# 1200 W hot-plug power supply for rack servers

## Who needs it
Data centres run each server on two supplies that share the load. Either must carry it alone, so that a technician can swap the other while the server works.

## Power
- In: 200 to 240 V AC, at most 8 A, through a C14 inlet; customers use their own C13 cords
- Out: 12 V, 1200 W, plus 12 V standby at 1 A
- Rides through 10 ms without mains
- A failed unit must not drag down the shared 12 V
- Good and faulty states visible from the front

## Handling
- One hand, no tools; release force 20 N or less
- Cannot be withdrawn with the cord plugged in; the cord can be tied
- Stays locked against 50 N; survives an 80 N withdrawal pull and 50 N on the plug
- Mass up to 1.3 kg; up to 42 mm in front of the bay's face

## The server's side (fixed)
- Bay 96.6 mm wide, 41.0 high, 203 deep from face to stop
- Rail 3 x 3 mm in the upper right corner; the supply must not enter upside down
- Locking window in the right wall: 10 to 20 mm behind the face, 13 to 27 above the floor, 3 deep
- Socket for a 1.6 mm gold-fingered board edge, 66 wide, reaching 11 mm past the stop; underside 5.0 above the floor, left edge 14.3 from the left wall
- Earthed contact with the bay's roof near its mouth, against radio noise

## Environment
- Server air at up to 35 °C, flowing rear to front, warmed by no more than 20 K
- Insulation to IEC 62368-1

## Making it
- 50,000 a year
- We are a sheet-metal and electronics shop; our largest press is 160 tonnes, and final assembly is by hand

# The design

## What the bay leaves me

The bay is 96.6 mm wide and 41.0 high. I make the case 96 by 40, which leaves 0.3 mm a side for sliding and 1.0 mm above for spring contacts. The rail in the corner becomes a key: the case's top right edge steps down 2.5 mm, and a case turned upside down meets the rail with a full-height corner.

1200 W at 12 V is 100 A. I estimate 100 W of loss, so the mains current at 200 V is about 1300 / 200 = 6.5 A.

The socket puts the board's underside 5.0 mm up. With a 1.6 mm board and 0.8 mm sheet, 32.6 mm remain for components. Mains enters in front and 12 V leaves behind, so the power runs once along the board: filter chokes, boost stage, bulk capacitors, transformer, rectifiers, card edge. I could put the mains and output sides next to each other, but then the insulation barrier runs the board's whole 170 mm and so does the 100 A. In line, the transformer's output blades stand 40 mm from the root of the card edge. Three tinned copper bars help the board's planes there; the busiest carries 60 A through 1.5 x 14 mm, or 2.9 A/mm².

Two 330 µF capacitors hold 400 V. If the converter works down to 330 V, they give ½ x 660 µF x (400² − 330²) = 17 J, about 13 ms at full load. A half bridge puts 200 V on the transformer, and 16 to 1 makes that 12.5 V. A small flyback transformer feeds standby. Shunts for load sharing and switches that part a failed unit from the bus belong on the output side, but aren't in the model yet.

## A 40 mm fan in a 40 mm case

To carry 100 W at a rise of 15 K, I need 100 / (1.2 x 1005 x 15) = 5.5 l/s. A fan at the rear would meet the coolest air, but the card edge takes 66 of the 96 mm there and leaves no 40 mm beside it. So the fan goes in front and draws.

Between the sheets there are only 38.4 mm. A 36 mm fan would fit, but at the same speed its flow falls with the cube of the diameter, to 73%. I keep the 40 x 40 x 28 fan, rated 28 CFM (13 l/s) in free air, and let it fill notches in floor and top. The notches are 37.4 wide, because the frame's corners are rounded.

Air enters through 70 openings of 4.8 mm square, about 1600 mm², and leaves through about 745 mm² of grille. The mains side's power devices are screwed to two extruded aluminium sinks whose fins lie along the air. The hotter sink takes 21 W on 7 fins, 15 deep and 59 long: 124 cm². At an assumed 40 W/m²K it runs 42 K above its air. Fin gaps of 3.3 mm are still easy to extrude. The output rectifiers get two bent copper hoods, ahead of the mains side in the air stream.

## Lock, grip and plug

A pivoted lever with a coil spring would lock the unit, but needs a pin, a spring and room behind a crowded panel. I use one hardened stainless strip, 14 x 1 mm, riveted inside the right wall. Two catches bent from its edges stand 2.5 mm out into the bay's window. Their rear ramps rise 2.5 in 6 mm, so the bay pushes them in; their front shoulders are square.

Taking the strip as clamped at its first rivet, the catches lie 35 mm out and the middle of the grip 68 mm. With the strip 14 mm wide all along, sinking the catches flush would take 2.5 x 6EI / (35² x (3 x 68 − 35)) = 17 N there, but 21 N at the grip's root. So the strip narrows to 10 mm for 26 mm between its first rivet and the catches. That stretch gives 81% of the catches' movement, and the force falls by 0.19 + 0.81 x 14 / 10 = 1.32 times: to 13 N at mid-grip, which moves about 7.3 mm, and 16 N at the root. A 1.2 mm strip would need 22 N at mid-grip even so. The panel's slot stops the strip at about 8 mm of grip travel, where the stress is highest at the narrow stretch's rear end, about 550 MPa, well inside what steel at 51 HRC bears.

The grip sits next to the inlet and moves toward it, so a plug blocks it. A plug body 16 mm thick leaves 1.8 mm of travel, which sinks the catches by only 0.6. The inlet lies on its side: upright, its flange would take 7.1 mm more width, out of the 16.5 mm strip that carries the handle.

The handle is a fixed loop of 6 mm steel rod with a gap of about 24 x 24 mm for fingers. A hook-and-loop strap on it ties the cord; where it is wound up, the gap is 18 mm deep.

## Two shells that open wide

A tray in a full sleeve would be stiff, but doubles the sheet on both sides and the floor. I split the case into a base (floor, left wall, fan grille and handle panel) and a cover (top, right wall, inlet panel). Each lies open on the bench, so latch and contacts go into one while the converter goes into the other. Both are galvanised steel, 0.8 mm, for shielding and earth.

Two bronze springs, each with two bowed fingers, clip into sunk pads of the top near the bay's mouth. They stand about 1.8 mm proud, and the bay presses them down by about 0.8.

The wire ends under the board come within 2.8 mm of the floor. I want 4 mm from 400 V to bare steel, so a 0.4 mm polycarbonate liner covers the floor and both sides, and another lies under the top.

At 50,000 a year the shells, vent, latch strip and hoods justify progressive dies, and the flat bars a compound die. A shell's outline and holes, roughly 1.2 m of cut, need 1200 x 0.8 x 300 N, about 30 tonnes, which leaves our press room for the forming stations. This asks for one sheet thickness, reliefs at bend ends and threads in drawn collars: 1.8 mm of height gives 3.6 turns of M3. The grounding springs are formed on a multi-slide, the grip is moulded, the handle is bent rod, and liners are cut on steel rules. Fan, inlet, wound parts, capacitors, semiconductors, lamps and fasteners are bought.

## Putting it together

The converter is soldered and tested first. The base gets handle, standoffs, lamps and liner, then the converter, earth lug, fan and rear vent. The cover gets its contact springs, latch and top liner, and closes over the base with the three mains wires led out through the inlet's opening. They are soldered to the inlet, which then snaps home. The grip goes on after that, because it stands 1.9 mm over the inlet's flange and would block its way. Labels and strap finish the unit.

## Where it stands against the brief

- **Bay, rail, window, socket:** met: the step passes 0.5 mm under the rail, the catches stand 10.4 to 18.8 mm behind the face and 13.7 to 26.3 up, the card edge 14 + 0.3 mm from the wall. With all the side play on one side, the catches still reach 1.9 mm into the window.
- **Front projection:** met, 37 mm of 42 over the wound strap.
- **Mass:** met, 1.08 kg calculated of 1.3; parts not modelled have the other 0.22.
- **Input current:** 6.5 A of the 8 allowed, on my loss estimate; output, standby and fault isolation are also to be tested, the last once its switches are designed in.
- **Ride-through:** about 13 ms with nominal capacitors; 20% low they leave under 11, and about 9 if the mains fails in the trough of the bus ripple, 10 V down. That misses the 10 ms, so they must grow. To be tested.
- **Air:** 15 K if the fan delivers 5.5 l/s through the packed case; to be tested, with the sink temperatures.
- **One hand, no tools:** no tool is needed; thumb on the grip and fingers in the handle, 29 mm away, are to be tested with users.
- **Release force:** met by calculation over the whole grip: 21 / 1.32 = 16 N of the 20 allowed at its root, 13 N at the middle and 11 N at the flare. Without the strip's narrow stretch the innermost 3 mm would miss.
- **Cord interlock:** met for plug bodies 16 mm thick or more (1.3 mm of catch stays in the window at full side play); slimmer ones are to be tested. Plug bodies over 19.6 mm thick rub on the grip and must spring it aside. Customers bring their own cords, so this stays open: the buyer has to name the thickest plug, or the grip must move.
- **Cord tie and lamps:** met by a 180 mm strap and green and amber lamps in the front panel, but the strap has to be unwound for the cord: fully wound, its outer turn reaches 1 to 3 mm into the plug body's room.
- **Lock at 50 N:** the pull acts outside the strip and presses it against the wall. The least steel is not in the 10 mm stretch but in the 7.6 mm neck at the catches, where 50 N acting 3 mm off the strip's middle make about 125 MPa. To be tested.
- **80 N on the handle:** the rod sees 28 MPa at most. The sheet is the weak spot: the upper leg's 40 N acts 6.5 mm from the cover's screw, and if 10 mm of panel height works, that is about 240 MPa, too near this steel's yield to claim. The panel needs a stiffer backing behind that leg before release. To be tested.
- **50 N on the plug:** the inlet panel is open on its left, so its top bend, its screwed foot and the ears riveted to the right wall carry the pull. Their stress and the inlet's snap hooks are still to be worked out. To be tested.
- **Roof contact:** the fingers reach it; their recovery, at about 580 MPa, needs a spring-hard temper, not yet specified, and is to be tested.
- **Insulation:** to be tested on finished units.

design.py (build123d, millimetres) builds the pieces and their assembly, and ends with product, the parts list, where each made piece names the folder of its shop programs. Its other words: bodies: what moves as one, the first standing still; joins: how the copies of a body hold; joints: a tree, each at 0 in the pose drawn; stops: copies that meet at the end of a range; cables: drawn only; order: each copy with the way it comes from, and how far; show: about six seconds of the product at work; part_of: the larger machine; in_place: wound, tied or threaded where it sits; limbs: a latch, tab or flap that bends as part of its piece; yearly: how many are made in a year; spec: the ratings, loads, sizes and flows of such a product; turn: leaves its place by turning; tools: tool points with their payload. Part 1 of 2:

FILE: design.py
"""Hot-plug 1200 W server power supply: 200 to 240 V in at the front, 12 V 100 A out at the card edge."""
from math import atan2, cos, degrees, radians, tan

from build123d import *


# Case: x from the left wall, y from the front panel, z from the underside
W, L, H = 96, 203, 40
T, R = 0.8, 0.8  # sheet, inside radius
BEND = T + R
RELIEF = 1
STEP_X, STEP_H, STEP_ANGLE = 90.3, 2.5, 50  # the step that keys the case in its bay
SEAM_X = 67.6  # where the base's front panel meets the cover's inlet panel
LAP_FRONT, LAP_LOW, LAP_RISE, LAP_HIGH = 11, 12, 70, 16  # base's flange inside the right wall
LAP_LEFT = 30  # lower edge of the cover's flange inside the left wall
RIGHT_SCREWS = [(24, 8), (90, 12), (183, 12)]
LEFT_SCREWS = [(y, 34) for y in (6.5, 45, 115, 183)]
CORNER_L, CORNER_Z = 11, 29.5  # the front panel's ear in the left wall's plane, under the first of them
VENT_SCREW = (198, 21)
FRONT_SCREW, TAB_X, TAB_Z, TAB_NOTCH = (54.2, 35), 51.1, 31, 57.3
FOOT_L, FOOT_SCREW_Y = 11, 6.5  # the inlet panel's foot, which takes the plug's pull to the floor
EAR_L, EAR_GAP, EAR_RIVETS = 10, 0.04, [(6.8, 32), (6.8, 6)]
STEP_SLOT = (36.5, 5)  # front end, length
RECESS = (48, 142, 72, 105, 0.2)  # for the labels: x, y, width, length, depth
SINK_CONE = 120
SCREW_SEAT, FAN_SEAT, RIVET_SEAT, STANDOFF_SEAT = (5.2, 3.2), (5.6, 4.2), (3.4, 2.1), (5.6, 4.2)  # countersink, hole
COLLAR_H = 1  # with the sheet, 3.6 turns of M3

# Fan: standard 40 mm frame, holes on a 32 square
FAN_X, FAN, FAN_L, FAN_PITCH, FAN_HOLE = 30.3, 40, 28, 32, 3.5
FAN_HOLES = [(FAN_X + a * FAN_PITCH / 2, H / 2 + b * FAN_PITCH / 2) for b in (1, -1) for a in (-1, 1)]
NOTCH_W, NOTCH_L, NOTCH_MOUTH = 37.4, 29.2, 41.6
HUB_D, SPOKE, FAN_WIRES = 22.4, 1.5, 8
GRILLE = [(10.4, 18), (12.3, 16.2), (12.3, 11.6), (17, 11.6), (19.1, 7.5)]  # a quarter of the opening
LAMP_X, LAMP_Z = 3.9, (26.5, 10)

# Inlet: IEC 60320 C14, on its side
INLET_X = 77.2
INLET_FLANGE, INLET_BODY = (23.4, 30.5, 3), (19, 27.3, 17)
INLET_RECESS, INLET_DEPTH = (16.3, 24.25), 18
INLET_PITCH, EARTH_OFF, PIN_L, EARTH_L = 14, 4, 12, 15
SOLDER_LUG, SLEEVE_L, WIRE_D = (4, 0.8, 7), 9, 2.4  # behind the inlet

# Handle and strap
HANDLE_X, HANDLE_D, HANDLE_SPAN, HANDLE_OUT, HANDLE_R, HANDLE_TAP = 60.7, 6, 30, 27.5, 6, 8
HANDLE_HOLES = [(HANDLE_X, (H + s * HANDLE_SPAN) / 2) for s in (1, -1)]
STRAP_W, STRAP_T, STRAP_TURNS, STRAP_TOP = 9.5, 1.6, 4, 26

# Latch
LATCH_Z, LATCH_W, LATCH_T, LATCH_END = H / 2, 14, 1, 66
LATCH_RIVETS = [(48, LATCH_Z), (61, LATCH_Z)]
LATCH_ROOT, LATCH_R = 45, 1.5 * LATCH_T
LATCH_WAIST = (10, 46)  # width, and its rear end, just ahead of the first rivet
CATCH_Y, CATCH_L, CATCH_CREST, CATCH_OUT, CATCH_SPAN = 10.4, 8.4, 2.4, 2.5, 12.6
SLOT_X, SLOT_H = 89.5, 16.4  # in the inlet panel; its edge stops the latch
JOG_Y, TANG_X, TANG_END = -7, 89.7, -30.5
GRIP_Y, GRIP_L, GRIP_H, GRIP_W, GRIP_FLARE = -9, 22.5, 20.4, 5.4, 2.7
GRIP_WINDOW, GRIP_LEAD = (2.2, 6.4), (1.1, 2.3)  # a lead-in on the inner tip lets a thick plug slide past
POCKET, BARB_Y, BARB_W = (2.8, 16.4, 19.5), 9.5, 3  # inside the grip
LATCH_TURN = degrees(atan2(W - T - LATCH_T - SLOT_X, LATCH_ROOT))

# Grounding springs in their sunk pads
FINGER_X, FINGER_Y = (29.2, 62.7), 37.8
PAD_W, PAD_L, PAD_DEPTH, BRIDGE = 16, 14.4, 0.5, 9
FINGER_W, FINGER_T, FINGER_BOW, FINGER_SLIT = 11.6, 0.08, 2.4, 0.5
FINGER_HOOK, FINGER_R, FINGER_LEAN = 2.2, 0.2, 20  # the hooks under the bridge, and the legs that bear on its edges
FINGER_SLOTS = [(-BRIDGE / 2 - 0.5, 1), (BRIDGE / 2 + 0.9, 1.8)]  # middle, width

# Labels: width, length, and the left front corner of each copy
LABEL_T, LABEL_X, DISC_D = 0.1, 13, 20.6
LABELS = {"Rating label": (70, 54, [139.5]), "Serial label": (38, 10, [129]), "Code label": (32, 8.4, [100.8, 109.9, 119]),
          "Notice label": (58, 9, [91]), "Badge": (30.4, 23, [53.5])}

# Rear vent and liners
VENT_HOLE, VENT_PITCH, VENT_GRID = 4.8, 6, (14, 5)
LINER_T, LINER_WALLS, LINER_LOW = 0.4, (37.2, 34.4), 26  # left and right wall beside the mains side, and behind it
LINER_STEP, TOP_LINER_X, TOP_LINER_Y = 156, (2.7, 89.3), (30, 166)

# Boards
PCB, STANDOFF_L, STANDOFF_D = 1.6, 5, 5.6
DECK = STANDOFF_L + PCB
BOARD_X, BOARD_Y = (4, 91.5), (31, 201)
TONGUE_X, TONGUE_END = (14, 80), 214  # card edge, 1.6 thick, signals at 2.54
BOARD_SCREWS = [(8.5, 35.5), (87, 35.5), (8.5, 132), (87, 136.5), (8.5, 196), (87, 196)]
EARTH_STUD, LUG_T, WAVE_T = (54.5, 18), 0.8, 0.5
LAMP_BOARD, LAMP_SCREW, LAMP_LEGS, LAMP_WIRES = (5, 6, 21, 24.5), (17, 18), 8, [(23.5, z) for z in (22, 24.5, 27)]
CARD_X, CARD_Y, CARD_L, CARD_H = 6, 63.5, 62, 28
HEADER_X, HEADER_Z, HEADER_PINS = 10, 4, [3.8 + 2.54 * n for n in (*range(15), 18, 19)]
HEADER_NETS = "OKA RELAY HOT MAINS GPFC RTN VSENSE PGND VCC LINE FB ISEN TRIP PGND GLO SW GHI"
(MAINS_X, MAINS_Y), FAN_PLUG, LAMP_PLUG = (54, 36), (8, 167), (8, 178)  # on the main board
LEAD, LEAD_L, LEAD_PLAY = 1.2, 3, 0.3

# Power parts on the main board: where each stands, and its leads about that point
FILTER_AT, FILTER_PINS = [(71.5, 53.5), (48.5, 53.5)], [(4.5, -7.5), (-4.5, -7.5), (4.5, 7.5), (-4.5, 7.5)]
BOOST_AT, BOOST_PINS = (50.5, 98.5), [(5, -10), (-5, -10)]
BULK_AT, BULK_PINS, BULK_D, BULK_L, BULK_LEAD = [(75, 86.5), (75, 117.5)], [(-5, 0), (5, 0)], 30, 30, 1.7
XFMR_AT, XFMR_PINS = (60, 148.5), [(-8, -13), (8, -13)]
STANDBY_AT, STANDBY_PINS = (14, 148.5), [(5 * n, -7.5) for n in (-1.5, -0.5, 0.5, 1.5)] + [(-2.5, 7.5), (2.5, 7.5)]
BLADES, BLADE = [(-12, 13), (0, 13), (12, 13)], (8, 1.2)
BAR_AT = [(XFMR_AT[0], 177.7), (41.6, 187.7), (71.8, 187.7)]  # centre tap to shunts, ORing switches to card edge, return
BAR_LEGS, BAR_LEG, BAR_L, BAR_H = [(0, -8.5), (0, 8.5)], (1.5, 7), 26, 14
HOOD_AT = [(XFMR_AT[0] + s * 16.2, 167.8) for s in (-1, 1)]  # the rectifier sinks, one on each half of the secondary
HOOD_SPAN, HOOD_LEG, HOOD_STEM, HOOD_L, HOOD_SKIRT, HOOD_H = 14.3, (1, 6), 7.2, 26, 16, 29
HOOD_LEGS = [(s * HOOD_SPAN / 2, 0) for s in (-1, 1)]
SINK_X, SINK_PLATE, FIN_L, FIN_T, FIN_PITCH, FINS, SCREW_Z = 21, 4, 15, 1.1, 4.4, 7, 19.4
SINK_FOOT, SINK_LIFT = (3, 8), 2.5  # the foot stands back from the devices' leads, and the plate clear of the board
SINK_H = SCREW_Z + 2.5 * FIN_PITCH + FIN_T / 2
FOOT_H = SINK_H - (FINS - 1) * FIN_PITCH
SINKS = {"Boost sink": (34, 59, [12, 32.5, 50], [4, 50]), "Bridge sink": (96, 35, [8.75, 26.25], [3, 32])}  # front end, length, screws, pins
SINK_PIN, SINK_PIN_X, PAD_T, PAD_Z, PAD_LAP = 2, sum(SINK_FOOT) / 2, 0.3, (1.5, 27.5), 1.4
KNURL = 0.04
DEVICE_X, DEVICE_LEAD_X, DEVICE_TOP = SINK_X - PAD_T, -2.4, SCREW_Z + 6.15
TO247, GBU = (15.9, 21, 5), (22, 18.6, 3.5)  # packages: width, height, thickness
DEVICE_Y = [y + s for y, _, screws, _ in SINKS.values() for s in screws]
FET_PINS = [(DEVICE_LEAD_X, y) for y in (5.45, 0, -5.45)]  # TO-247
DIODE_PINS = FET_PINS[::2]
RECTIFIER_PINS = [(DEVICE_LEAD_X, 5.08 * n) for n in (1.5, 0.5, -0.5, -1.5)]  # GBU
SINK_PINS = [(SINK_X + SINK_PIN_X, y + s) for y, _, _, pins in SINKS.values() for s in pins]
LEADED = {"L1": (FILTER_AT[0], FILTER_PINS), "L2": (FILTER_AT[1], FILTER_PINS), "L3": (BOOST_AT, BOOST_PINS),
          "T1": (XFMR_AT, XFMR_PINS), "T2": (STANDBY_AT, STANDBY_PINS),
          **{ref: ((DEVICE_X, y), pins) for ref, y, pins in
             zip(("D1", "Q1", "D2", "Q2", "Q3"), DEVICE_Y, (RECTIFIER_PINS, FET_PINS, DIODE_PINS, FET_PINS, FET_PINS))}}

UP, DOWN = (Align.CENTER, Align.CENTER, Align.MIN), (Align.CENTER, Align.CENTER, Align.MAX)


def about(centre, offsets):
    return [(centre[0] + x, centre[1] + y) for x, y in offsets]


def on_front(points, y=0):
    return [Plane((x, y, z), x_dir=(1, 0, 0), z_dir=(0, -1, 0)).location for x, z in points]


def on_side(points, x, facing):
    return [Plane((x, y, z), x_dir=(0, 1, 0), z_dir=(facing, 0, 0)).location for y, z in points]


def block(x, y, z):
    """A box from its ranges in x, y and z."""
    return Solid.make_box(x[1] - x[0], y[1] - y[0], z[1] - z[0], Plane((x[0], y[0], z[0])))


def bent(points, t=T, r=R):
    """Section of a bent sheet, from the corners of its middle line and one inside radius, or one for each bend."""
    corners = [Vector(p) for p in points]
    rights = [(b - a).normalized().cross(Vector(0, 0, 1)) for a, b in zip(corners, corners[1:])]
    mitres = [(a + b) * (t / 2 / (1 + a.dot(b))) for a, b in zip(rights[:1] + rights, rights + rights[-1:])]
    skins = [[p + m * side for p, m in zip(corners, mitres)] for side in (1, -1)]
    with BuildSketch() as section:
        Polygon(*skins[0], *skins[1][::-1], align=None)
        for n, radius in enumerate(r if isinstance(r, list) else [r] * (len(points) - 2), 1):
            outer, inner = skins if rights[n - 1].cross(rights[n]).Z > 0 else skins[::-1]
            fillet(section.vertices().sort_by_distance(inner[n])[0], radius)
            fillet(section.vertices().sort_by_distance(outer[n])[0], radius + t)
    return section.sketch


def cone_depth(wide, narrow):
    return (wide - narrow) / 2 / tan(radians(SINK_CONE / 2))


def countersink(seat):
    depth = cone_depth(*seat)
    return Solid.make_cone(seat[1] / 2, seat[0] / 2, depth, Plane.XY.offset(-depth)) + Solid.make_cylinder(seat[1] / 2, T, Plane.XY.offset(-T))


def seats(places, seat):
    return [place * countersink(seat) for place in places]


def collars(places):
    """Drawn collars, M3, behind a sheet's outer face, and their bores."""
    foot = Plane.XY.offset(-T - COLLAR_H)
    return ([place * Solid.make_cylinder((3 + T) / 2, COLLAR_H, foot) for place in places],
            [place * Solid.make_cylinder(1.5, T + COLLAR_H, foot) for place in places])


def sunk_pad(width, length, depth):
    """The room of an emboss under z = 0, with walls at 45 degrees."""
    with BuildPart() as pad:
        with BuildSketch(Plane.XY.offset(-depth)):
            RectangleRounded(width, length, 1.2)
        extrude(amount=depth, taper=-45)
    return pad.part


def fan_notch(z):
    return block((FAN_X - NOTCH_W / 2, FAN_X + NOTCH_W / 2), (0, NOTCH_L), z)


def inlet_opening():
    """Wider on the left, where the base's panel makes its fourth side."""
    x, z = INLET_BODY[0] / 2, INLET_BODY[1] / 2 + 0.1
    return block((INLET_X - x - 0.3, INLET_X + x + 0.1), (0, T), (H / 2 - z, H / 2 + z))


def leads(pins, top=0.5, d=LEAD):
    return [Solid.make_cylinder(d / 2, LEAD_L + top, Plane((x, y, -LEAD_L))) for x, y in pins]


FRONT_SEAT, FAN_SEATS = on_front([FRONT_SCREW]), on_front(FAN_HOLES)
LEFT_SEATS, RIGHT_SEATS = on_side(LEFT_SCREWS + [VENT_SCREW], 0, -1), on_side(RIGHT_SCREWS + [VENT_SCREW], W, 1)
RIVET_SEATS = on_side(EAR_RIVETS + LATCH_RIVETS, W, 1)
BASE_COLLARS = on_side(RIGHT_SCREWS, W - T, 1)
FOOT_SEAT = [Pos(INLET_X, FOOT_SCREW_Y) * Rot(180, 0, 0)]
HANDLE_SEATS = [place * Rot(180, 0, 0) for place in on_front(HANDLE_HOLES, T)]
COVER_COLLARS = on_side(LEFT_SCREWS, T, -1) + on_front([FRONT_SCREW], T) + [Pos(0, 0, T) * FOOT_SEAT[0]]
VENT_COLLARS = on_side([VENT_SCREW], T, -1) + on_side([VENT_SCREW], W - T, 1)
STANDOFFS = [Pos(x, y, 0) for x, y in BOARD_SCREWS + [EARTH_STUD]] + on_side([LAMP_SCREW], 0, 1)
STANDOFF_SEATS = [place * Rot(180, 0, 0) for place in STANDOFFS]
PADS = [RECESS] + [(x, FINGER_Y, PAD_W, PAD_L, PAD_DEPTH) for x in FINGER_X]
PAD_SLOTS = [(x, FINGER_Y + y, FINGER_W + 0.6, wide) for x in FINGER_X for y, wide in FINGER_SLOTS]


def make_base():
    m, lap, hinge = T / 2, W - T, FAN_X + NOTCH_MOUTH / 2
    with BuildPart() as base:
        with BuildSketch(Plane.XZ):
            add(bent([(m, H), (m, m), (lap - m, m), (lap - m, LAP_HIGH)]))
        extrude(amount=-L)
        add([block((lap - BEND - m, W), (0, LAP_FRONT), (0, H)), block((lap - T, W), (0, LAP_RISE), (LAP_LOW, H)),
             block((0, T), (0, T + 0.1), (0, H)), block((0, T), (0, CORNER_L + 0.2), (CORNER_Z - 0.2, H)), block((0, hinge), (0, T + BEND), (0, T + BEND)),
             block((SEAM_X, SEAM_X + RELIEF), (0, BEND + m), (0, T)), block((hinge, SEAM_X), (0, BEND), (0, T)),
             fan_notch((0, T))], mode=Mode.SUBTRACT)
        # front panel, bent up from the floor under the handle; left of the fan an ear holds it in place of a second bend
        with BuildSketch(Plane.YZ.offset(hinge)):
            add(bent([(2 * BEND, m), (m, m), (m, H)]))
        extrude(amount=SEAM_X - hinge)
        with BuildSketch(Plane.XZ):
            Polygon((0, 0), (FAN_X - NOTCH_W / 2, 0), (FAN_X - NOTCH_W / 2 + m, m), (hinge - RELIEF, m), (hinge - RELIEF, BEND + m),
                    (hinge, BEND + m), (hinge, H), (0, H), align=None)
        extrude(amount=-T)
        add([block((0, BEND + m), (0, T), (CORNER_Z - RELIEF, H)), inlet_opening()], mode=Mode.SUBTRACT)
        with BuildSketch(Plane.XY.offset(CORNER_Z)):
            add(bent([(2 * BEND, m), (m, m), (m, CORNER_L)]))
        extrude(amount=H - CORNER_Z)
        with BuildSketch(Plane.XZ):
            with Locations((FAN_X, H / 2)):
                half = GRILLE + [(x, -z) for x, z in GRILLE[::-1]]
                Polygon(*(half + [(-x, z) for x, z in half[::-1]])[::-1], align=None)
                Circle(HUB_D / 2, mode=Mode.SUBTRACT)
                for angle in (45, -45):
                    Rectangle(2 * FAN, SPOKE, rotation=angle, mode=Mode.SUBTRACT)
            with Locations([(LAMP_X, z) for z in LAMP_Z]):
                Circle(1.6)
        extrude(amount=-T, mode=Mode.SUBTRACT)
        rings, bores = collars(BASE_COLLARS)
        add(rings)
        add(bores + seats(FRONT_SEAT + LEFT_SEATS + FOOT_SEAT + HANDLE_SEATS, SCREW_SEAT) + seats(FAN_SEATS, FAN_SEAT)
            + seats(STANDOFF_SEATS, STANDOFF_SEAT), mode=Mode.SUBTRACT)
    return base.part


def make_cover():
    m, ledge, wall = T / 2, H - STEP_H, W - T
    knee = STEP_X - m * tan(radians(STEP_ANGLE / 2))
    run = STEP_H / tan(radians(STEP_ANGLE))
    panel = (SEAM_X + 0.2, STEP_X - BEND - 0.1)
    top = (H - BEND, H)
    with BuildPart() as cover:
        with BuildSketch(Plane.XZ):
            add(bent([(T + m, LAP_LEFT), (T + m, H - m), (knee, H - m), (knee + run, ledge - m), (W - m, ledge - m), (W - m, 0)]))
        extrude(amount=-L)
        add([block((0, panel[0]), (0, T + m), (0, H)), block((panel[0] - RELIEF, panel[1] + RELIEF), (0, BEND + m), top),
             block((FAN_X - NOTCH_MOUTH / 2, panel[0]), (0, T + BEND + m), top), fan_notch(top)], mode=Mode.SUBTRACT)
        # tab for the front screw, which carries the pull of the handle's upper leg
        with BuildSketch(Plane.YZ.offset(TAB_X)):
            add(bent([(4 * BEND, H - m), (T + m, H - m), (T + m, TAB_Z)]))
        extrude(amount=panel[0] - RELIEF - TAB_X)
        add(block((TAB_NOTCH, TAB_NOTCH + RELIEF), (0, T + BEND + m), (H - BEND - m, H)), mode=Mode.SUBTRACT)
        # inlet panel, with a foot that is screwed to the floor and two ears that are riveted to the wall
        with BuildSketch(Plane.YZ.offset(panel[0])):
            add(bent([(2 * BEND, H - m), (m, H - m), (m, T + m), (FOOT_L, T + m)]))
        extrude(amount=panel[1] - panel[0])
        ear_foot, ear_top = T + BEND + m, ledge - BEND - 0.1
        with BuildSketch(Plane.XZ):
            Polygon((panel[1], ear_foot), (wall - BEND - m, ear_foot), (wall - BEND - m, ear_top), (panel[1] + run + m, ear_top), (panel[1], H - BEND - m), align=None)
        extrude(amount=-T)
        with BuildSketch(Plane.XY.offset(ear_foot)):
            add(bent([(SLOT_X, m), (wall - EAR_GAP - m, m), (wall - EAR_GAP - m, EAR_L)]))
        extrude(amount=ear_top - ear_foot)
        add([block((SLOT_X, wall), (0, EAR_L), (LATCH_Z - SLOT_H / 2, LATCH_Z + SLOT_H / 2)), inlet_opening()], mode=Mode.SUBTRACT)
        # windows for the catches, and the slot in the step
        with BuildSketch(Plane.YZ.offset(wall)):
            with Locations([(CATCH_Y + CATCH_L / 2, LATCH_Z + s * (CATCH_SPAN - LATCH_T - LATCH_R) / 2) for s in (1, -1)]):
                Rectangle(CATCH_L + 0.8, LATCH_T + LATCH_R + 0.6)
        extrude(amount=T, mode=Mode.SUBTRACT)
        with BuildSketch(Plane.XZ.offset(-STEP_SLOT[0])):
            foot = Vector(knee + run, ledge - m)
            add(bent([foot + Vector(-run, STEP_H).normalized() * 0.7, foot, foot + (0.7, 0)]))
        extrude(amount=-STEP_SLOT[1], mode=Mode.SUBTRACT)
        for x, y, width, length, depth in PADS:
            pad = sunk_pad(width, length, depth)
            add(Pos(x, y, H - T) * pad)
            add(Pos(x, y, H) * pad, mode=Mode.SUBTRACT)
        for x, y, width, length in PAD_SLOTS:
            with Locations((x, y, H)):
                Box(width, length, 2 * T, align=DOWN, mode=Mode.SUBTRACT)
        rings, bores = collars(COVER_COLLARS)
        add(rings)
        add(bores + seats(RIGHT_SEATS, SCREW_SEAT) + seats(RIVET_SEATS, RIVET_SEAT), mode=Mode.SUBTRACT)
        with Locations(on_side(EAR_RIVETS, wall - EAR_GAP, 1)):
            Cylinder(RIVET_SEAT[1] / 2, T, align=DOWN, mode=Mode.SUBTRACT)
    return cover.part


def make_rear_vent():
    m, (y, z), ear = T / 2, VENT_SCREW, 4
    left, right, top, sill = T + BEND + m, W - T - BEND - m, H - T - 0.2, DECK + 1.5
    with BuildPart() as vent:
        with BuildSketch(Plane.XZ.offset(-L)):
            Polygon((left, T), (TONGUE_X[0] - 1, T), (TONGUE_X[0] - 1, sill), (TONGUE_X[1] + 1, sill), (TONGUE_X[1] + 1, T), (right, T),
                    (right, top - STEP_H), (STEP_X + 1, top - STEP_H), (STEP_X - 1, top), (left, top), align=None)
            with Locations((W / 2 - 2, (sill + top) / 2)), GridLocations(VENT_PITCH, VENT_PITCH, *VENT_GRID):
                RectangleRounded(VENT_HOLE, VENT_HOLE, 0.5, mode=Mode.SUBTRACT)
        extrude(amount=T)
        for x, inner in ((T + m, left), (W - T - m, right)):
            with BuildSketch(Plane.XY.offset(z - ear)):
                add(bent([(x, y - ear), (x, L - m), (inner, L - m)]))
            extrude(amount=2 * ear)
        rings, bores = collars(VENT_COLLARS)
        add(rings)
        add(bores, mode=Mode.SUBTRACT)
    return vent.part

def make_latch():
    m, face, relief = LATCH_T / 2, W - T, 1.2 * LATCH_T
    with BuildPart() as latch:
        with BuildSketch():
            add(bent([(face - m, LATCH_END), (face - m, JOG_Y), (TANG_X, JOG_Y), (TANG_X, TANG_END)], LATCH_T, LATCH_R))
        extrude(amount=LATCH_W / 2, both=True)
        # the tang's tip narrows into the grip's window; its eye takes the grip's barb
        tip = GRIP_WINDOW[1] / 2 - 0.5
        add([block((0, W), (TANG_END, GRIP_Y - POCKET[2]), (z, z + LATCH_W)) for z in (tip, -tip - LATCH_W)], mode=Mode.SUBTRACT)
        add(block((0, W), (GRIP_Y - BARB_Y - 0.1, GRIP_Y - BARB_Y + 3), (-BARB_W / 2 - 0.2, BARB_W / 2 + 0.2)), mode=Mode.SUBTRACT)
        # a waist from the first rivet to the catches, which keeps the release light
        width, end = LATCH_WAIST
        with BuildSketch(Plane.YZ.offset(face - LATCH_T)):
            with Locations([((CATCH_Y + end) / 2, s * (width + LATCH_W) / 2) for s in (1, -1)]):
                RectangleRounded(end - CATCH_Y, LATCH_W, LATCH_R)
        extrude(amount=LATCH_T, mode=Mode.SUBTRACT)
        # two catches, bent out of the edges: a square shoulder in front, a ramp behind
        neck = CATCH_SPAN / 2 - LATCH_T - LATCH_R
        add([block((0, W), (CATCH_Y - relief, CATCH_Y + CATCH_L + relief), (z, z + LATCH_W)) for z in (neck, -neck - LATCH_W)], mode=Mode.SUBTRACT)
        with BuildSketch(Plane.XZ.offset(-CATCH_Y)):
            z = CATCH_SPAN / 2 - m
            add(bent([(W + CATCH_OUT, z), (face - m, z), (face - m, -z), (W + CATCH_OUT, -z)], LATCH_T, LATCH_R))
        extrude(amount=-CATCH_L)
        with BuildSketch():
            Polygon((W, CATCH_Y + CATCH_L), (W + CATCH_OUT, CATCH_Y + CATCH_CREST), (W + CATCH_OUT, CATCH_Y + CATCH_L), align=None)
        extrude(amount=LATCH_W, both=True, mode=Mode.SUBTRACT)
        with Locations(on_side([(y, 0) for y, _ in LATCH_RIVETS], face, 1)):
            Cylinder(RIVET_SEAT[1] / 2, LATCH_T, align=DOWN, mode=Mode.SUBTRACT)
    return latch.part


def barb_passage():
    """The way from the grip's nose to its barb's shoulder."""
    with BuildPart() as passage:
        with BuildSketch(Plane.XZ.offset(BARB_Y)):
            Rectangle(POCKET[0] / 2, BARB_W, align=(Align.MIN, Align.CENTER))
        extrude(amount=POCKET[2] - BARB_Y, taper=-0.6)
    return passage.part


def make_grip():
    """About the tang's middle plane, from the root toward -y; the thumb's side flares."""
    a, z, draft = GRIP_W / 2, GRIP_H / 2, 0.3
    with BuildPart() as grip:
        with BuildSketch():
            with BuildLine():
                plan = FilletPolyline((draft - a, 0), (-a, GRIP_LEAD[1] - GRIP_L), (GRIP_LEAD[0] - a, -GRIP_L), (a + GRIP_FLARE + 1.2, -GRIP_L),
                                      (a + 0.1, -GRIP_L / 2), (a - 0.1, 0), radius=[3.5, 1.2, 3, 14])
                Line(plan @ 1, plan @ 0)
            make_face()
        extrude(amount=z, both=True)
        with BuildSketch(Plane.YZ):
            Polygon((0, z - draft), (-GRIP_L, z), (-GRIP_L, -z), (0, draft - z), align=None)
        extrude(amount=GRIP_W + GRIP_FLARE, both=True, mode=Mode.INTERSECT)
        fillet([e for e in grip.edges() if abs(e.center().Z) > z - 1 and e.center().Y < -0.1], 1.1)
        with BuildSketch(Plane.XZ):
            Rectangle(*POCKET[:2])
        extrude(amount=POCKET[2], taper=0.6, mode=Mode.SUBTRACT)
        with BuildSketch(Plane.XZ.offset(POCKET[2])):  # ribs that guide the tang's faces and edges
            with GridLocations(LATCH_T + 1.4, 10, 2, 2):
                Rectangle(1.4, 1.4)
            with GridLocations(0, LATCH_W + 1.4, 1, 2):
                Rectangle(LATCH_T, 1.4)
        extrude(amount=POCKET[2], dir=(0, 1, 0), taper=0.6)
        with BuildSketch(Plane.XZ.offset(POCKET[2])):
            with Locations((0.45, 0)):
                Rectangle(*GRIP_WINDOW)
        extrude(amount=GRIP_L - POCKET[2], taper=-1, mode=Mode.SUBTRACT)
        with BuildSketch():
            Polygon((0, -BARB_Y), (1.5, -BARB_Y), (1.5, 4 - BARB_Y), (0, 0.5 - BARB_Y), align=None)
        extrude(amount=BARB_W / 2, both=True)
        add(barb_passage(), mode=Mode.SUBTRACT)
    return grip.part


def make_ground_spring():
    """About the middle of the bridge between its two slots, z = 0 on the pad."""
    m, lean, knee = FINGER_T / 2, radians(FINGER_LEAN), 0.6
    under, crown = -T - m, FINGER_BOW - m
    foot, shoulder = (BRIDGE / 2 + m / cos(lean) - z * tan(lean) for z in (under, knee))
    half = [(shoulder, knee), (foot, under), (foot - FINGER_HOOK, under)]
    with BuildPart() as spring:
        with BuildSketch(Plane.YZ):
            add(bent([*[(-y, z) for y, z in half[::-1]], (0, crown + 1.2), *half], FINGER_T, [FINGER_R, 1, 6, 1, FINGER_R]))
        extrude(amount=FINGER_W / 2, both=True)
        add(block((-FINGER_SLIT / 2, FINGER_SLIT / 2), (-BRIDGE, BRIDGE / 2 - 0.65), (-2 * T, 2 * FINGER_BOW)), mode=Mode.SUBTRACT)
    return spring.part


def make_handle():
    z = HANDLE_SPAN / 2
    with BuildPart() as handle:
        with BuildLine(Plane.YZ):
            FilletPolyline((0, z), (-HANDLE_OUT, z), (-HANDLE_OUT, -z), (0, -z), radius=HANDLE_R)
        with BuildSketch(Plane.XZ):
            with Locations((0, z)):
                Circle(HANDLE_D / 2)
        sweep()
        for d, depth in ((3, HANDLE_TAP), (2.5, HANDLE_TAP + 2)):  # M3 and its tap drill
            with BuildSketch(Plane.XZ):
                with Locations((0, z), (0, -z)):
                    Circle(d / 2)
            extrude(amount=depth, mode=Mode.SUBTRACT)
    return handle.part


def make_label(width, length):
    with BuildPart() as label:
        with BuildSketch():
            RectangleRounded(width, length, 0.8)
        extrude(amount=LABEL_T)
    return label.part


def make_disc():
    with BuildPart() as disc:
        Cylinder(DISC_D / 2, LABEL_T, align=UP)
    return disc.part


def make_liner():
    """Its left wall rises to the top liner, and shuts the fan's and lamps' wires off from the mains side."""
    m = LINER_T / 2
    left, right = BOARD_X[0] - LINER_T - m, BOARD_X[1] + LINER_T + m
    with BuildPart() as liner:
        with BuildSketch(Plane.XZ.offset(-BOARD_Y[0] + 1)):
            add(bent([(left, LINER_WALLS[0]), (left, m), (right, m), (right, LINER_WALLS[1])], LINER_T, LINER_T))
        extrude(amount=BOARD_Y[0] - BOARD_Y[1] - 1)
        add(block((0, W), (LINER_STEP, L), (LINER_LOW, H)), mode=Mode.SUBTRACT)
        with Locations(BOARD_SCREWS):
            Cylinder(STANDOFF_D / 2 + 0.2, LINER_T, align=UP, mode=Mode.SUBTRACT)
    return liner.part


def make_top_liner():
    """Over the whole mains side, and under the grounding springs' slots."""
    with BuildPart() as liner:
        with BuildSketch():
            RectangleRounded(TOP_LINER_X[1] - TOP_LINER_X[0], TOP_LINER_Y[1] - TOP_LINER_Y[0], 1, align=Align.MIN)
        extrude(amount=LINER_T)
    return liner.part


def make_sink(length, screws, pins):
    with BuildPart() as sink:
        with BuildSketch(Plane.XZ) as section:
            with Locations((0, SINK_LIFT)):
                Rectangle(SINK_PLATE, SINK_H - SINK_LIFT, align=Align.MIN)
            with Locations((SINK_FOOT[0], 0)):
                Rectangle(SINK_FOOT[1] - SINK_FOOT[0], FOOT_H, align=Align.MIN)
            with Locations([(SINK_PLATE, SINK_H - FIN_T - n * FIN_PITCH) for n in range(FINS)]):
                Rectangle(FIN_L, FIN_T, align=Align.MIN)
            fillet(section.vertices(), 0.5)
        extrude(amount=-length)
        with Locations(on_side([(y, SCREW_Z) for y in screws], 0, -1)):
            Cylinder(1.5, SINK_PLATE + 1, align=DOWN, mode=Mode.SUBTRACT)  # M3
        with Locations([(SINK_PIN_X, y) for y in pins]):
            Cylinder(SINK_PIN / 2, FOOT_H + 1, align=UP, mode=Mode.SUBTRACT)
    return sink.part


def make_thermal_pad(length, screws, _):
    """One strip behind all the devices of a sink, kept from turning by their screws."""
    with BuildPart() as pad:
        with BuildSketch():
            with Locations((-PAD_LAP, PAD_Z[0] - SCREW_Z)):
                RectangleRounded(length + 2 * PAD_LAP, PAD_Z[1] - PAD_Z[0], 1, align=Align.MIN)
            with Locations([(y, 0) for y in screws]):
                Circle(1.6, mode=Mode.SUBTRACT)
        extrude(amount=PAD_T)
    return pad.part


def make_rectifier_sink():
    """A hood on two stems, which are soldered in between the rectifiers' drains; it reaches back over the output capacitors."""
    (t, leg), x = HOOD_LEG, HOOD_SPAN / 2
    with BuildPart() as hood:
        with BuildSketch(Plane.XZ.offset(HOOD_STEM / 2)):
            add(bent([(-x, -LEAD_L), (-x, HOOD_H - t / 2), (x, HOOD_H - t / 2), (x, -LEAD_L)], t, t))
        extrude(amount=-HOOD_L)
        add([block((-x - t, x + t), y, (-LEAD_L, z))
             for y, z in (((-HOOD_L, -leg / 2), 0), ((leg / 2, HOOD_L), 0), ((HOOD_STEM / 2, HOOD_L), HOOD_SKIRT))], mode=Mode.SUBTRACT)
        fillet([e for e in hood.edges().filter_by(Axis.X) if e.center().Z in (-LEAD_L, HOOD_SKIRT)], 0.8)
    return hood.part


def make_bus_bar():
    with BuildPart() as bar:
        with BuildSketch(Plane.YZ) as outline:
            Rectangle(BAR_L, BAR_H, align=UP[1:])
            with Locations([(y, 0) for _, y in BAR_LEGS]):
                Rectangle(BAR_LEG[1], LEAD_L, align=DOWN[1:])
            fillet([v for v in outline.vertices() if v.Y != 0], 0.8)
        extrude(amount=BAR_LEG[0] / 2, both=True)
    return bar.part


def make_main_board():
    (x0, x1), (y0, y1), (t0, t1) = BOARD_X, BOARD_Y, TONGUE_X
    with BuildPart() as board:
        with BuildSketch() as outline:
            Polygon((x0, y0), (x1, y0), (x1, y1), (t1, y1), (t1, TONGUE_END), (t0, TONGUE_END), (t0, y1), (x0, y1), align=None)
            fillet(outline.vertices(), 1)
            for d, places in ((3.2, BOARD_SCREWS), (SINK_PIN + LEAD_PLAY, SINK_PINS), (1, [(HEADER_X, CARD_Y + y) for y in HEADER_PINS]),
                              (LEAD + LEAD_PLAY, [p for part in LEADED.values() for p in about(*part)]),
                              (BULK_LEAD + LEAD_PLAY, [p for at in BULK_AT for p in about(at, BULK_PINS)])):
                with Locations(places):
                    Circle(d / 2, mode=Mode.SUBTRACT)
            for (long, wide), turn, places in ((BLADE, 0, about(XFMR_AT, BLADES)), (BAR_LEG[::-1], 90, [p for at in BAR_AT for p in about(at, BAR_LEGS)]),
                                               (HOOD_LEG[::-1], 90, [p for at in HOOD_AT for p in about(at, HOOD_LEGS)])):
                with Locations(places):
                    SlotOverall(long + wide, wide + LEAD_PLAY, rotation=turn, mode=Mode.SUBTRACT)
        extrude(amount=PCB)
    return board.part


def make_control_card():
    with BuildPart() as card:
        with BuildSketch():
            Rectangle(CARD_L, CARD_H, align=Align.MIN)
            with Locations([(x, HEADER_Z) for x in HEADER_PINS]):
                Circle(0.5, mode=Mode.SUBTRACT)
        extrude(amount=PCB)
    return card.part


def make_lamp_board():
    with BuildPart() as board:
        with BuildSketch():
            with Locations(LAMP_BOARD[:2]):
                Rectangle(*LAMP_BOARD[2:], align=Align.MIN)
            with Locations(LAMP_SCREW):
                Circle(1.6, mode=Mode.SUBTRACT)
            with Locations([(LAMP_LEGS, z + s) for z in LAMP_Z for s in (1.27, -1.27)] + LAMP_WIRES):
                Circle(0.45, mode=Mode.SUBTRACT)
        extrude(amount=PCB)
    return board.part


# Bought parts
def make_fan_frame():
    """Along z, from the outlet face at z = 0 to -FAN_L."""
    with BuildPart() as frame:
        with BuildSketch():
            RectangleRounded(FAN, FAN, (FAN - FAN_PITCH) / 2)
        extrude(amount=-FAN_L)
        with BuildSketch(Plane.XY.offset(-4.5)):
            for size in ((FAN, 29), (29, FAN)):
                Rectangle(*size)
            Rectangle(FAN - 8, FAN - 8, mode=Mode.SUBTRACT)
            Circle(FAN / 2 + 0.3, mode=Mode.SUBTRACT)
        extrude(amount=9 - FAN_L, mode=Mode.SUBTRACT)
        for z, radius in ((-17.5, 21.4), (-20, 22), (-22.5, 22.6)):
            with BuildSketch(Plane.XY.offset(z)):
                Circle(radius)
                Rectangle(FAN, FAN, mode=Mode.INTERSECT)
            extrude(amount=1)
        with Locations((0, 0, -FAN_L / 2)), GridLocations(FAN - 4, FAN, 2, 2):
            Box(4, 5, 2, mode=Mode.SUBTRACT)
        with BuildSketch():
            Circle(19.1)
            with GridLocations(FAN_PITCH, FAN_PITCH, 2, 2):
                Circle(FAN_HOLE / 2)
        extrude(amount=-FAN_L, mode=Mode.SUBTRACT)
        with BuildSketch(Plane.XY.offset(-1)):
            Circle(10.5)
            with PolarLocations(13, 7):
                Rectangle(14, 0.8, rotation=35)
            Circle(19.5, mode=Mode.INTERSECT)
        extrude(amount=-7)
        add(block((-FAN / 2, -14), (FAN_WIRES - 0.7, FAN_WIRES + 3.7), (-2, 0)), mode=Mode.SUBTRACT)
        with Locations((0, 0, -8)):
            Cylinder(1.53, 5, align=UP, mode=Mode.SUBTRACT)
    return frame.part


def make_fan_rotor():
    with BuildPart() as rotor:
        with Locations((0, 0, -9)):
            Cylinder(10.5, FAN_L - 10, align=DOWN)
            Cylinder(1.5, 5.95, align=UP)
        blade = Solid.extrude_linear_with_rotation(Pos(14.2, 0, 2 - FAN_L) * Face.make_rect(8.4, 1.4), (0, 0, 0), (0, 0, 16), 60)
        with PolarLocations(0, 5):
            add(blade)
    return rotor.part


def make_inlet():
    """The panel's face is z = 0; the recess and pins are those of IEC 60320 C14."""
    (w, h), floor = INLET_RECESS, INLET_FLANGE[2] - INLET_DEPTH
    with BuildPart() as inlet:
        Box(*INLET_FLANGE, align=UP)
        chamfer(inlet.edges().group_by(Axis.Z)[-1], 0.4)
        Box(*INLET_BODY, align=DOWN)
        with BuildSketch(Plane.YZ):
            edge = INLET_BODY[1] / 2
            Polygon((edge, -T), (edge, -5), (edge + 0.6, -T), align=None)
            mirror(about=Plane.YZ)
        extrude(amount=4, both=True)
        with BuildSketch(Plane.XY.offset(floor)) as recess:
            Rectangle(w, h)
            chamfer(recess.vertices().group_by(Axis.X)[-1], 4.6)
            fillet(recess.vertices(), 1)
        extrude(amount=INLET_DEPTH, mode=Mode.SUBTRACT)
        with Locations(INLET_PINS):
            Box(4, 2, INLET_BODY[2] + floor, align=DOWN, mode=Mode.SUBTRACT)
    return inlet.part


INLET_PINS = [Pos(x * EARTH_OFF / 2, y * INLET_PITCH / 2, INLET_FLANGE[2] - INLET_DEPTH) for x, y in ((-1, 1), (-1, -1), (1, 0))]


def make_inlet_pin(length):
    with BuildPart() as pin:
        Box(4, 2, length, align=UP)
        chamfer(pin.edges().group_by(Axis.Z)[-1], 0.5)
        Box(4, 2, 2, align=DOWN)
        with Locations((0, 0, -2)):
            Box(*SOLDER_LUG, align=DOWN)
        with Locations((0, 0, -SOLDER_LUG[2])):
            Cylinder(0.9, 2, rotation=(90, 0, 0), mode=Mode.SUBTRACT)
    return pin.part


def make_sleeve():
    """Shrunk over a solder lug and its wire; z = 0 on the recess's floor."""
    with BuildPart() as sleeve:
        with BuildSketch(Plane.XY.offset(-2)):
            RectangleRounded(SOLDER_LUG[0] + 1, WIRE_D + 1, 1.2)
            Rectangle(SOLDER_LUG[0] - 0.04, SOLDER_LUG[1] - 0.04, mode=Mode.SUBTRACT)
            Circle(WIRE_D / 2, mode=Mode.SUBTRACT)
        extrude(amount=-SLEEVE_L)
    return sleeve.part


def make_strap():
    """Wound on the handle, each turn a little lower, with its tail hanging."""
    with BuildPart() as strap:
        for n in range(STRAP_TURNS):
            with BuildSketch(Plane.XZ):
                with Locations((HANDLE_D / 2 + (n + 0.5) * STRAP_T, -STRAP_W / 2 - 1.3 * n)):
                    RectangleRounded(STRAP_T, STRAP_W, 0.5)
            revolve(axis=Axis.Z)
        outer = HANDLE_D / 2 + STRAP_TURNS * STRAP_T
        with BuildSketch(Plane.XY.offset(-STRAP_W)):
            Circle(outer - 0.1)
            Circle(outer - STRAP_T + 0.1, mode=Mode.SUBTRACT)
        skirt = extrude(amount=-STRAP_W, mode=Mode.PRIVATE)
        with BuildSketch(Plane.XZ):
            Polygon((-6, -11), (-2.5, -15), (-2.5, -18), (0, -18), (6, -12), (6, -11), align=None)
        add(skirt & extrude(amount=outer, mode=Mode.PRIVATE))
    return strap.part


def cross_recess(top, size):
    return [Pos(0, 0, top) * Rot(0, 0, a) * Solid.make_wedge(size, size / 2.4, 0.7, size / 3, 0, size * 2 / 3, 0.7).moved(Rot(-90, 0, 0) * Pos(-size / 2, 0, -0.35)) for a in (0, 90)]


def make_flat_screw(seat, d, length, proud=0):
    with BuildPart() as screw:
        with BuildSketch(Plane.XZ):
            rim = [(seat[0] / 2, proud / 2), (seat[0] / 2 - 0.6, proud)] if proud else []
            Polygon((0, proud), (0, -length), (d / 2, -length), (d / 2, -cone_depth(seat[0], d)), (seat[0] / 2, 0), *rim, align=None)
        revolve(axis=Axis.Z)
        add(cross_recess(proud, d), mode=Mode.SUBTRACT)
    return screw.part


def make_pan_screw(length):
    with BuildPart() as screw:
        Cylinder(2.8, 2.4, align=UP)
        fillet(screw.edges().sort_by(Axis.Z)[-1], 1.3)
        Cylinder(1.5, length, align=DOWN)
        add(cross_recess(2.4, 3), mode=Mode.SUBTRACT)
    return screw.part


def make_rivet(grip):
    with BuildPart() as rivet:
        with BuildSketch(Plane.XZ):
            Polygon((0, -0.5), (0, -grip - 0.7), (1.6, -grip - 0.7), (1.6, -grip), (1, -grip), (1, -cone_depth(RIVET_SEAT[0], 2)),
                    (RIVET_SEAT[0] / 2, 0), (1, 0), align=None)
        revolve(axis=Axis.Z)
    return rivet.part


def make_standoff():
    """Its shoulder stands on the sheet, and its shank is flared flush into the countersink outside."""
    flare, shank = (d / 2 for d in STANDOFF_SEAT)
    with BuildPart() as standoff:
        with BuildSketch(Plane.XZ):
            Polygon((1.5, 0), (flare, 0), (shank, cone_depth(*STANDOFF_SEAT)), (shank, T), (STANDOFF_D / 2, T), (STANDOFF_D / 2, STANDOFF_L),
                    (1.5, STANDOFF_L), align=None)
        revolve(axis=Axis.Z)
    return standoff.part


def make_washer(d, height):
    with BuildPart() as washer:
        Cylinder(d / 2, height, align=UP)
        Hole(1.6)
    return washer.part


def make_earth_lug():
    with BuildPart() as lug:
        with BuildSketch():
            Circle(3.2)
            Rectangle(3, 8, align=UP[1:])
            Circle(1.6, mode=Mode.SUBTRACT)
        extrude(amount=LUG_T)
        with Locations((0, 6.5, 1.5)):
            Cylinder(1.5, 4, rotation=(90, 0, 0))
    return lug.part


def make_lamp():
    """Its dome looks along -y, and its legs are bent toward +x."""
    with BuildPart() as lamp:
        with BuildSketch(Plane.XZ.offset(-2.4)):
            Circle(1.5)
        extrude(amount=4.2)
        fillet(lamp.edges().sort_by(Axis.Y)[0], 1.4)
        with BuildSketch(Plane.XZ.offset(-2.4)):
            Circle(1.9)
        extrude(amount=-1)
        for z in (1.27, -1.27):
            add([block((-0.25, 0.25), (3.4, LAMP_LEGS), (z - 0.25, z + 0.25)), block((-0.25, 3.6), (LAMP_LEGS - 0.25, LAMP_LEGS + 0.25), (z - 0.25, z + 0.25))])
    return lamp.part


def make_header():
    """Right-angle pins from the control card down into the main board; x = 0 on the card's face."""
    x = HEADER_X - CARD_X - PCB
    with BuildPart() as header:
        add(block((x - 1.25, x + 1.25), (HEADER_PINS[0] - 1.27, HEADER_PINS[-1] + 1.27), (0, 2.5)))
        for y in HEADER_PINS:
            add([block((x - 0.32, x + 0.32), (y - 0.32, y + 0.32), (-LEAD_L, HEADER_Z + 0.32)),
                 block((-PCB - 0.8, x), (y - 0.32, y + 0.32), (HEADER_Z - 0.32, HEADER_Z + 0.32))])
    return header.part


def make_choke(d, thick, pins):
    """A wound toroid that stands on a base."""
    with BuildPart() as choke:
        with BuildSketch(Plane.XY.offset(d / 2 + 1)):
            with Locations((0, 0.34 * d)):
                RectangleRounded(thick, 0.32 * d, 3)
        revolve(axis=Axis((0, 0, d / 2 + 1), (1, 0, 0)))
        Box(thick, 0.8 * d, 2, align=UP)
        add(leads(pins))
    return choke.part


def make_bulk_capacitor():
    with BuildPart() as capacitor:
        Cylinder(BULK_D / 2, BULK_L, align=UP)
        fillet(capacitor.edges().filter_by(GeomType.CIRCLE), 1.5)
        add(leads(BULK_PINS, d=BULK_LEAD))
    return capacitor.part


def make_transformer():
    with BuildPart() as transformer:
        Box(36, 30, 2, align=UP)
        with Locations((0, 0, 2)):
            Box(36, 22, 27, align=UP)
        with Locations((0, 0, 6)):
            Cylinder(15, 19, align=UP)
        add(leads(XFMR_PINS))
        with Locations([(x, y, -LEAD_L) for x, y in BLADES]):
            Box(*BLADE, 20, align=UP)
    return transformer.part


def make_standby_transformer():
    with BuildPart() as transformer:
        Box(17, 18, 2, align=UP)
        Box(17, 6, 18, align=UP)
        Box(11, 13, 15, align=UP)
        add(leads(STANDBY_PINS))
    return transformer.part

def make_device(width, height, thick, pins):
    """A power semiconductor that stands with its back on x = 0."""
    with BuildPart() as device:
        add(block((-thick, 0), (-width / 2, width / 2), (DEVICE_TOP - height, DEVICE_TOP)))
        add(leads(pins, DEVICE_TOP - height))
        with Locations(on_side([(0, SCREW_Z)], 0, 1)):
            Cylinder(1.8, thick, align=DOWN, mode=Mode.SUBTRACT)
    return device.part


def make_solder_pin():
    with BuildPart() as pin:
        add(leads([(0, 0)], 4, SINK_PIN + KNURL))
    return pin.part

FAN_AT, INLET_AT = on_front([(FAN_X, H / 2)], T)[0], on_front([(INLET_X, H / 2)])[0]
DEVICES = [Pos(DEVICE_X, y, DECK) for y in DEVICE_Y]
DEVICE_SEATS = [(y, DECK + SCREW_Z) for y in DEVICE_Y]
DEVICE_FACES = on_side(DEVICE_SEATS[:1], DEVICE_X - GBU[2], -1) + on_side(DEVICE_SEATS[1:], DEVICE_X - TO247[2], -1)
BOARD_FACES = [place * Pos(0, 0, DECK) for place in STANDOFFS]


def labels(name):
    width, length, fronts = LABELS[name]
    label = make_label(width, length)
    return [Pos(LABEL_X + width / 2, y + length / 2, H - RECESS[4] * (abs(y - RECESS[1]) < RECESS[3] / 2)) * label for y in fronts]


if __name__ == "__main__":
    case_screw, handle_screw, fan_screw = make_flat_screw(SCREW_SEAT, 3, 3), make_flat_screw(SCREW_SEAT, 3, 6), make_flat_screw(FAN_SEAT, 4, 9, 0.5)
    board_screw, sink_screw, wave_washer, on_washer = make_pan_screw(6), make_pan_screw(10), make_washer(7, WAVE_T), Pos(0, 0, WAVE_T)
    rivet, latch_rivet = make_rivet(2 * T), make_rivet(T + LATCH_T)
    standoff, spring, lamp, sleeve = make_standoff(), make_ground_spring(), make_lamp(), make_sleeve()
    can, hood = make_bulk_capacitor(), make_rectifier_sink()
    fet, filter_choke, bar, pin = make_device(*TO247, FET_PINS), make_choke(24, 13, FILTER_PINS), make_bus_bar(), make_solder_pin()
    assembly = Compound(children=[
        Location() * make_base(),  # Base-1
        Location() * make_cover(),  # Cover-1
        Location() * make_rear_vent(),  # Rear vent-1
        Pos(0, 0, LATCH_Z) * make_latch(),  # Latch spring-1
        Pos(TANG_X, GRIP_Y, LATCH_Z) * make_grip(),  # Latch grip-1
        *[Pos(x, FINGER_Y, H - PAD_DEPTH) * spring for x in FINGER_X],  # Grounding spring
        Pos(HANDLE_X, 0, H / 2) * make_handle(),  # Handle-1
        Pos(HANDLE_X, -HANDLE_OUT, STRAP_TOP) * make_strap(),  # Cord strap-1
        FAN_AT * make_fan_frame(),  # Fan-1
        FAN_AT * make_fan_rotor(),  # Fan rotor-1
        INLET_AT * make_inlet(),  # Inlet-1
        *[INLET_AT * place * make_inlet_pin(PIN_L) for place in INLET_PINS[:2]],  # Inlet pin
        INLET_AT * INLET_PINS[2] * make_inlet_pin(EARTH_L),  # Earth pin-1
        *[INLET_AT * place * sleeve for place in INLET_PINS],  # Sleeve
        Pos(0, 0, T) * make_liner(),  # Liner-1
        Pos(TOP_LINER_X[0], TOP_LINER_Y[0], H - T - PAD_DEPTH - FINGER_T - LINER_T) * make_top_liner(),  # Top liner-1
        Pos(0, 0, STANDOFF_L) * make_main_board(),  # Main board-1
        Plane.YZ.location * Pos(CARD_Y, DECK, CARD_X) * make_control_card(),  # Control card-1
        Pos(CARD_X + PCB, CARD_Y, DECK) * make_header(),  # Card header-1
        Plane.YZ.location * Pos(0, 0, STANDOFF_L) * make_lamp_board(),  # Lamp board-1
        Pos(LAMP_X, 0, LAMP_Z[0]) * lamp,  # Fault lamp-1
        Pos(LAMP_X, 0, LAMP_Z[1]) * lamp,  # Power lamp-1
        *[Pos(*at, DECK) * filter_choke for at in FILTER_AT],  # Filter choke
        Pos(*BOOST_AT, DECK) * make_choke(29, 17, BOOST_PINS),  # Boost choke-1
        *[Pos(*at, DECK) * can for at in BULK_AT],  # Bulk capacitor
        Pos(*XFMR_AT, DECK) * make_transformer(),  # Transformer-1
        Pos(*STANDBY_AT, DECK) * make_standby_transformer(),  # Standby transformer-1
        *[Pos(*at, DECK) * bar for at in BAR_AT],  # Bus bar
        *[Pos(*at, DECK) * hood for at in HOOD_AT],  # Rectifier sink
        Pos(SINK_X, SINKS["Boost sink"][0], DECK) * make_sink(*SINKS["Boost sink"][1:]),  # Boost sink-1
        Pos(SINK_X, SINKS["Bridge sink"][0], DECK) * make_sink(*SINKS["Bridge sink"][1:]),  # Bridge sink-1
        *[Pos(*at, DECK) * pin for at in SINK_PINS],  # Solder pin
        Plane.YZ.location * Pos(SINKS["Boost sink"][0], DECK + SCREW_Z, DEVICE_X) * make_thermal_pad(*SINKS["Boost sink"][1:]),  # Thermal pad-1
        Plane.YZ.location * Pos(SINKS["Bridge sink"][0], DECK + SCREW_Z, DEVICE_X) * make_thermal_pad(*SINKS["Bridge sink"][1:]),  # Short thermal pad-1
        DEVICES[0] * make_device(*GBU, RECTIFIER_PINS),  # Rectifier-1
        DEVICES[2] * make_device(*TO247, DIODE_PINS),  # Boost diode-1
        *[DEVICES[n] * fet for n in (1, 3, 4)],  # MOSFET
        DEVICE_FACES[0] * on_washer * make_pan_screw(8),  # Rectifier screw-1
        *[place * on_washer * sink_screw for place in DEVICE_FACES[1:]],  # Sink screw
        *[place * standoff for place in STANDOFFS],  # Standoff
        Pos(*EARTH_STUD, STANDOFF_L) * make_washer(6, PCB - LUG_T),  # Toothed washer-1
        Pos(*EARTH_STUD, DECK - LUG_T) * make_earth_lug(),  # Earth lug-1
        *[place * wave_washer for place in BOARD_FACES + DEVICE_FACES],  # Spring washer
        *[place * on_washer * board_screw for place in BOARD_FACES],  # Board screw
        *[place * handle_screw for place in HANDLE_SEATS],  # Handle screw
        *[place * fan_screw for place in FAN_SEATS],  # Fan screw
        *[place * case_screw for place in LEFT_SEATS + RIGHT_SEATS + FRONT_SEAT + FOOT_SEAT],  # Case screw
        *[place * rivet for place in RIVET_SEATS[:2]],  # Rivet
        *[place * latch_rivet for place in RIVET_SEATS[2:]],  # Latch rivet
        *labels("Rating label"),  # Rating label
        *labels("Serial label"),  # Serial label
        *labels("Code label"),  # Code label
        *labels("Notice label"),  # Notice label
        *labels("Badge"),  # Badge
        on_front([(FAN_X, H / 2)])[0] * make_disc(),  # Hub label-1
    ])


def made(folder, material, finish, **more):
    return {"folder": folder, "material": material, "finish": finish, **more}


def bought(name, material, finish, grams, **more):
    return {"bought": name, "material": material, "finish": finish, "grams": grams, **more}


def thread(d, pitch, start, end, male=True):
    return [{"male": male, "d": d, "pitch": pitch, "from": [0, 0, start], "to": [0, 0, end]}]


def each(name, numbers):
    return [f"{name}-{n}" for n in numbers]


def put(copies, way, travel=20):
    return {"put": copies.split(", ") if isinstance(copies, str) else copies, "from": way, "travel": travel}


def wire(d, colour, *way):
    return {"d": d, "finish": f"{colour} plastic", "through": [["case", list(at), direction] for at, direction in way]}


ABOVE, BELOW, LEFT, RIGHT, FRONT, REAR = [0, 0, 1], [0, 0, -1], [-1, 0, 0], [1, 0, 0], [0, -1, 0], [0, 1, 0]
STEEL = "galvanised steel DX51D"
FAN_NAME = "fan 40 x 28 12 V 14 W 28 CFM 800 Pa, four-wire"
INLET_NAME = "IEC 60320 C14 inlet 250 V 10 A, snap-in, with solder lugs"
SEMIS = ["Rectifier-1", "MOSFET-1", "Boost diode-1", "MOSFET-2", "MOSFET-3"]
ON_BOARD = [*each("Filter choke", (1, 2)), "Boost choke-1", *each("Bulk capacitor", (1, 2)), "Transformer-1", "Standby transformer-1", *each("Bus bar", (1, 2, 3))]
HOODS, SLEEVES = each("Rectifier sink", (1, 2)), each("Sleeve", (1, 2, 3))
TOP_LABELS = [f"{name}-{n + 1}" for name, (_, _, fronts) in LABELS.items() for n in range(len(fronts))]
TERMINAL_Y, PLUG_Z, DUCT_X = INLET_BODY[2] + SOLDER_LUG[2] - 0.5, DECK + 5, 2.2  # wires
POLE_X = INLET_X - EARTH_OFF / 2

product = {
    "name": "Hot-plug 1200 W server power supply",
    "yearly": 50000,
    "part_of": "rack server",
    "pieces": {
        "Base": made("base", STEEL, "zinc steel"),
        "Cover": made("cover", STEEL, "zinc steel"),
        "Rear vent": made("rear_vent", STEEL, "zinc steel"),
        "Latch spring": made("latch_spring", "stainless steel 420", "stainless steel"),
        "Latch grip": made("latch_grip", "PC-ABS V0", "#7ccb45 plastic"),
        "Grounding spring": made("grounding_spring", "phosphor bronze", "phosphor bronze", flexible=True),
        "Handle": made("handle", "mild steel S235", "black paint"),
        "Liner": made("liner", "PC V0", "black plastic", flexible=True),
        "Top liner": made("top_liner", "PC V0", "black plastic", flexible=True),
        "Main board": made("main_board", "FR4", "green mask"),
        "Control card": made("control_card", "FR4", "green mask"),
        "Lamp board": made("lamp_board", "FR4", "green mask"),
        "Bus bar": made("bus_bar", "copper", "tin"),
        "Boost sink": made("boost_sink", "aluminium 6063-T6", "aluminium"),
        "Bridge sink": made("bridge_sink", "aluminium 6063-T6", "aluminium"),
        "Rectifier sink": made("rectifier_sink", "copper", "tin"),
        "Thermal pad": made("thermal_pad", "silicone", "grey rubber"),  # ceramic-filled, on glass cloth
        "Short thermal pad": made("short_thermal_pad", "silicone", "grey rubber"),
